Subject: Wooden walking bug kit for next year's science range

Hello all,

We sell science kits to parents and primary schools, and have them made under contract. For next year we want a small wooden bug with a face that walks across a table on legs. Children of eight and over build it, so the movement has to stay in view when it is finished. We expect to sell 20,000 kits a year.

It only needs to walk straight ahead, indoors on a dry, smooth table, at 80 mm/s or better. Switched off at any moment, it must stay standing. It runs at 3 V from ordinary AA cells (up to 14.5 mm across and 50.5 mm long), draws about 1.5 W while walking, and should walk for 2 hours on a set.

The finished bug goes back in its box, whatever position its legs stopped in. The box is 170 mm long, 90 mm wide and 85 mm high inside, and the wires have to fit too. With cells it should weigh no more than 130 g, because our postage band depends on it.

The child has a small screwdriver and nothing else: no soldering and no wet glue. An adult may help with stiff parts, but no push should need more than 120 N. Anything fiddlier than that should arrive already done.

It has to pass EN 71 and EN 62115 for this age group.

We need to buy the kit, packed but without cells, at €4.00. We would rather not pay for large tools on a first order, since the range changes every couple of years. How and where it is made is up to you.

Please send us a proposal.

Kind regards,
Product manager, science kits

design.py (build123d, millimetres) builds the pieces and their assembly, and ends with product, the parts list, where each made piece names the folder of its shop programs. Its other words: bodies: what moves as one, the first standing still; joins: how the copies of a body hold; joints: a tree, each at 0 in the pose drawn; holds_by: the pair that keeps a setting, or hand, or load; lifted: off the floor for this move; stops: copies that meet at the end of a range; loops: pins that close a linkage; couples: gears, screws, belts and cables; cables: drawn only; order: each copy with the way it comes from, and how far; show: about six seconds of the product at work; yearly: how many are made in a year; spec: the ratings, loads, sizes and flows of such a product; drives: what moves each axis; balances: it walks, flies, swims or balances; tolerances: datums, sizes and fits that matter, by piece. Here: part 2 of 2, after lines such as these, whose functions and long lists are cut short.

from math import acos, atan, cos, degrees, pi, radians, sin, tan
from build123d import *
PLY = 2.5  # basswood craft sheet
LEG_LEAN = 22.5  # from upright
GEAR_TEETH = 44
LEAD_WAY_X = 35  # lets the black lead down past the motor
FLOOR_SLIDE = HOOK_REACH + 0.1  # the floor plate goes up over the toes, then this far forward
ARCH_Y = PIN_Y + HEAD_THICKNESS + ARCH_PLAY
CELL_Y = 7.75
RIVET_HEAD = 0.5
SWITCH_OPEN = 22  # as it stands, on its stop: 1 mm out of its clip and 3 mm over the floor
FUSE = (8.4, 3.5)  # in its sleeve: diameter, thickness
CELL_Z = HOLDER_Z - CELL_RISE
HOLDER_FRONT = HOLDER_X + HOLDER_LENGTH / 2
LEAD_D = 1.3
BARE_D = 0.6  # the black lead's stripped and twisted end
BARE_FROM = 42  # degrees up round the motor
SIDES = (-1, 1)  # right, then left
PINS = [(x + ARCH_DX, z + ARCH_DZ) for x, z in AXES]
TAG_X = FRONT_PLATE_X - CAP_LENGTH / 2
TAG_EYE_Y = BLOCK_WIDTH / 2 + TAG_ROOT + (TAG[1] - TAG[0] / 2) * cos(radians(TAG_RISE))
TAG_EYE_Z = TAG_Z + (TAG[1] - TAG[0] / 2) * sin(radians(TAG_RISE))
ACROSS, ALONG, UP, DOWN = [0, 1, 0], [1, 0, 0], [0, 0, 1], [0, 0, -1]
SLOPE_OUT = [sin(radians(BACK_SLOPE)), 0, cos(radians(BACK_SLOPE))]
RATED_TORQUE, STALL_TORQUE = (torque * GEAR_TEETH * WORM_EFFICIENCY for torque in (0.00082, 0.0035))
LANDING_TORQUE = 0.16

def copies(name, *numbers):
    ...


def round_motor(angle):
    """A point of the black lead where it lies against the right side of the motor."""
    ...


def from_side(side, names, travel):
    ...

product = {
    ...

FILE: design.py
    "stops": [{"joint": "switch", "at": SWITCH_OPEN, "between": ["Switch blade-1", "Switch clip-1"]},
              {"joint": "switch", "at": 0, "between": ["Switch blade-1", "Blade stop-1"]}],
    "loops": [{"between": [legs, idler], "at": [x, side * (ARCH_Y + PLY / 2), z], "axis": ACROSS}
              for legs, side in zip(("right legs", "left legs"), SIDES) for idler, (x, z) in zip(("front idler", "rear idler"), PINS[1:])],
    "couples": [{"follows": "motor", "drive": "walk", "ratio": -GEAR_TEETH, "between": ["Worm-1", "Gear-1"]}],
    "drives": [{"joint": "walk", "by": ["Motor can-1", "Motor shaft-1"], "rated": RATED_TORQUE, "peak": STALL_TORQUE, "speed": 7700 * 6 / GEAR_TEETH}],
    "balances": True,
    # One rail: 3 V from two AA cells in series, 0.5 A lifting and, on fresh cells with a new fuse, at least 1.1 A stalled, until the fuse trips; no driver, sensor or brake (alkaline cells).
    # Right cell's plus, fuse, red lead, the motor's left (plus) tag, its right tag, black lead, left cell's minus.
    # The knife switch joins the cells' rear ends. The leads' bare ends are twisted through the tags
    "cables": [
        {"d": LEAD_D, "finish": "#c0282d plastic", "through": [
            ["body", [HOLDER_FRONT + RIVET_HEAD + FUSE[1], -CELL_Y, CELL_Z + 2.5], [1, 0.3, 0.2]],
            ["body", [40, -6, 18], [1, 0.2, 0]],
            ["body", [50, -4, 11.5], [1, 0.2, -0.7]],
            ["body", [65.5, 1, 7.5], [1, 0.5, 0.2]],
            ["body", [76.5, 8, 19], [0.2, 0.2, 1]],
            ["body", [74, 9, 38], [-0.5, -0.1, 1]],
            ["body", [61, 7.5, 49], [-1, -0.1, 0.4]],
            ["body", [48, 6.5, 50], [-1, 0, -0.2]],
            ["body", [TAG_X, TAG_EYE_Y, TAG_EYE_Z], [-1, 0, -0.4]]]},
        {"d": LEAD_D, "finish": "black plastic", "through": [
            ["body", [HOLDER_FRONT + RIVET_HEAD, CELL_Y, CELL_Z], [1, 0, -0.2]],
            ["body", [44.5, 8, 14.8], [1, 0, 0.1]],
            ["body", [63.5, 8, 14], [1, -0.2, -0.4]],
            ["body", [71.5, 0.5, 4.5], [0, -1, -0.9]],
            ["body", [63, -8, 0.8], [-1, -0.3, 0]],
            ["body", [50, -9, 5], [-1, 0, 0.7]],
            ["body", [37, -9, 19], [-0.6, 0, 1]],
            ["body", [LEAD_WAY_X, -8.6, 25.5], UP],
            *[round_motor(angle) for angle in (-25, 0, 25, BARE_FROM)]]},
        {"d": BARE_D, "finish": "copper", "through": [round_motor(BARE_FROM), ["body", [TAG_X, -TAG_EYE_Y, TAG_EYE_Z], [0, 1, 1]]]},
    ],
    # The maker presses the worm onto the motor and the gear onto its shaft; the buyer pushes the rest together, with 100 N at most
    "order": [
        {"put": ["Motor can-1", "Motor cap-1", "Motor shaft-1", *copies("Motor tag", 1, 2)]},
        {"put": ["Worm-1"], "from": [-1, 0, 0], "travel": 10},
        {"put": ["Inner plate-1"], "from": [-1, 0, 0], "travel": 20},
        {"put": ["Front plate-1"], "from": ALONG, "travel": 6},
        # The leads are twisted on while the motor is bare, and the right side plate closes over the black one
        *[from_side(side, [plate], 8) for side, plate in zip(SIDES, copies("Side plate", 1, 2))],
        # Up over the toes, then forward until the pawls click; the tape goes on once they have closed
        {"put": ["Floor plate-1"], "path": [[-FLOOR_SLIDE, 0, 0], [0, 0, -30]]},
        {"put": ["Holder pad-1"], "from": DOWN, "travel": 30},
        {"put": ["Cell holder-1", "Blade stop-1", "Fuse-1", "Switch pivot-1", "Switch clip-1", "Switch blade-1", *copies("Lead terminal", 1, 2), *copies("Cell spring", 1, 2)], "from": DOWN, "travel": 30},
        # The gear meets only plain wire before its own knurl; the teeth get a trace of grease
        {"group": "geared shaft", "steps": [{"put": ["Drive shaft-1"]}, from_side(-1, ["Gear-1"], 35)]},
        {"put": ["@geared shaft"], "from": UP, "travel": 20},
        *[{"put": [f"Idler shaft-{n}"], "from": [end * cos(radians(LEG_LEAN)), 0, sin(radians(LEG_LEAN))], "travel": 12} for n, end in ((1, 1), (2, -1))],
        *[from_side(side, [keeper], 18) for side, keeper in zip(SIDES, copies("Keeper", 1, 2))],
        from_side(-1, copies("Side screw", 1, 2), 10),
        from_side(1, copies("Side screw", 3, 4), 10),
        *[from_side(side, [spacer], 15) for side, spacer in zip(SIDES, copies("Spacer", 1, 2))],
        # Each crank goes on pointing as its mate does; the squares hold the two parallel
        *[step for n, side in enumerate(SIDES * 3, 1) for step in (
            {"group": f"crank {n}", "steps": [{"put": [f"Crank-{n}"]}, from_side(-side, [f"Crank pin-{n}"], 15)]},
            from_side(side, [f"@crank {n}"], 12))],
        from_side(-1, ["Leg arch-1"], 10),
        from_side(-1, copies("Collar", 1, 3, 5), 6),
        from_side(1, ["Leg arch-2"], 10),
        from_side(1, copies("Collar", 2, 4, 6), 6),
        {"put": ["Eye plate-1"], "from": SLOPE_OUT, "travel": 10},
        {"put": copies("Eye pad", 1, 2), "from": SLOPE_OUT, "travel": 10},
        *[{"put": [f"Eye back-{n}", f"Eye dome-{n}", f"Eye pupil-{n}"], "from": SLOPE_OUT, "travel": 10} for n in (1, 2)],
        {"put": copies("Cell", 1, 2), "from": DOWN, "travel": 20},
    ],
    "show": [
        {"move": {"switch": SWITCH_OPEN}, "seconds": 0.6},
        {"move": {"walk": 1440}, "seconds": 5, "steady": True},
        {"move": {"switch": 0}, "seconds": 0.5},
    ],
    "spec": {"grams": 110, "size": [120, 73, 66], "volts": 3, "watts": 1.5, "run_hours": 2, "loads": [{"joint": "walk", "newton_metres": LANDING_TORQUE}]},
}
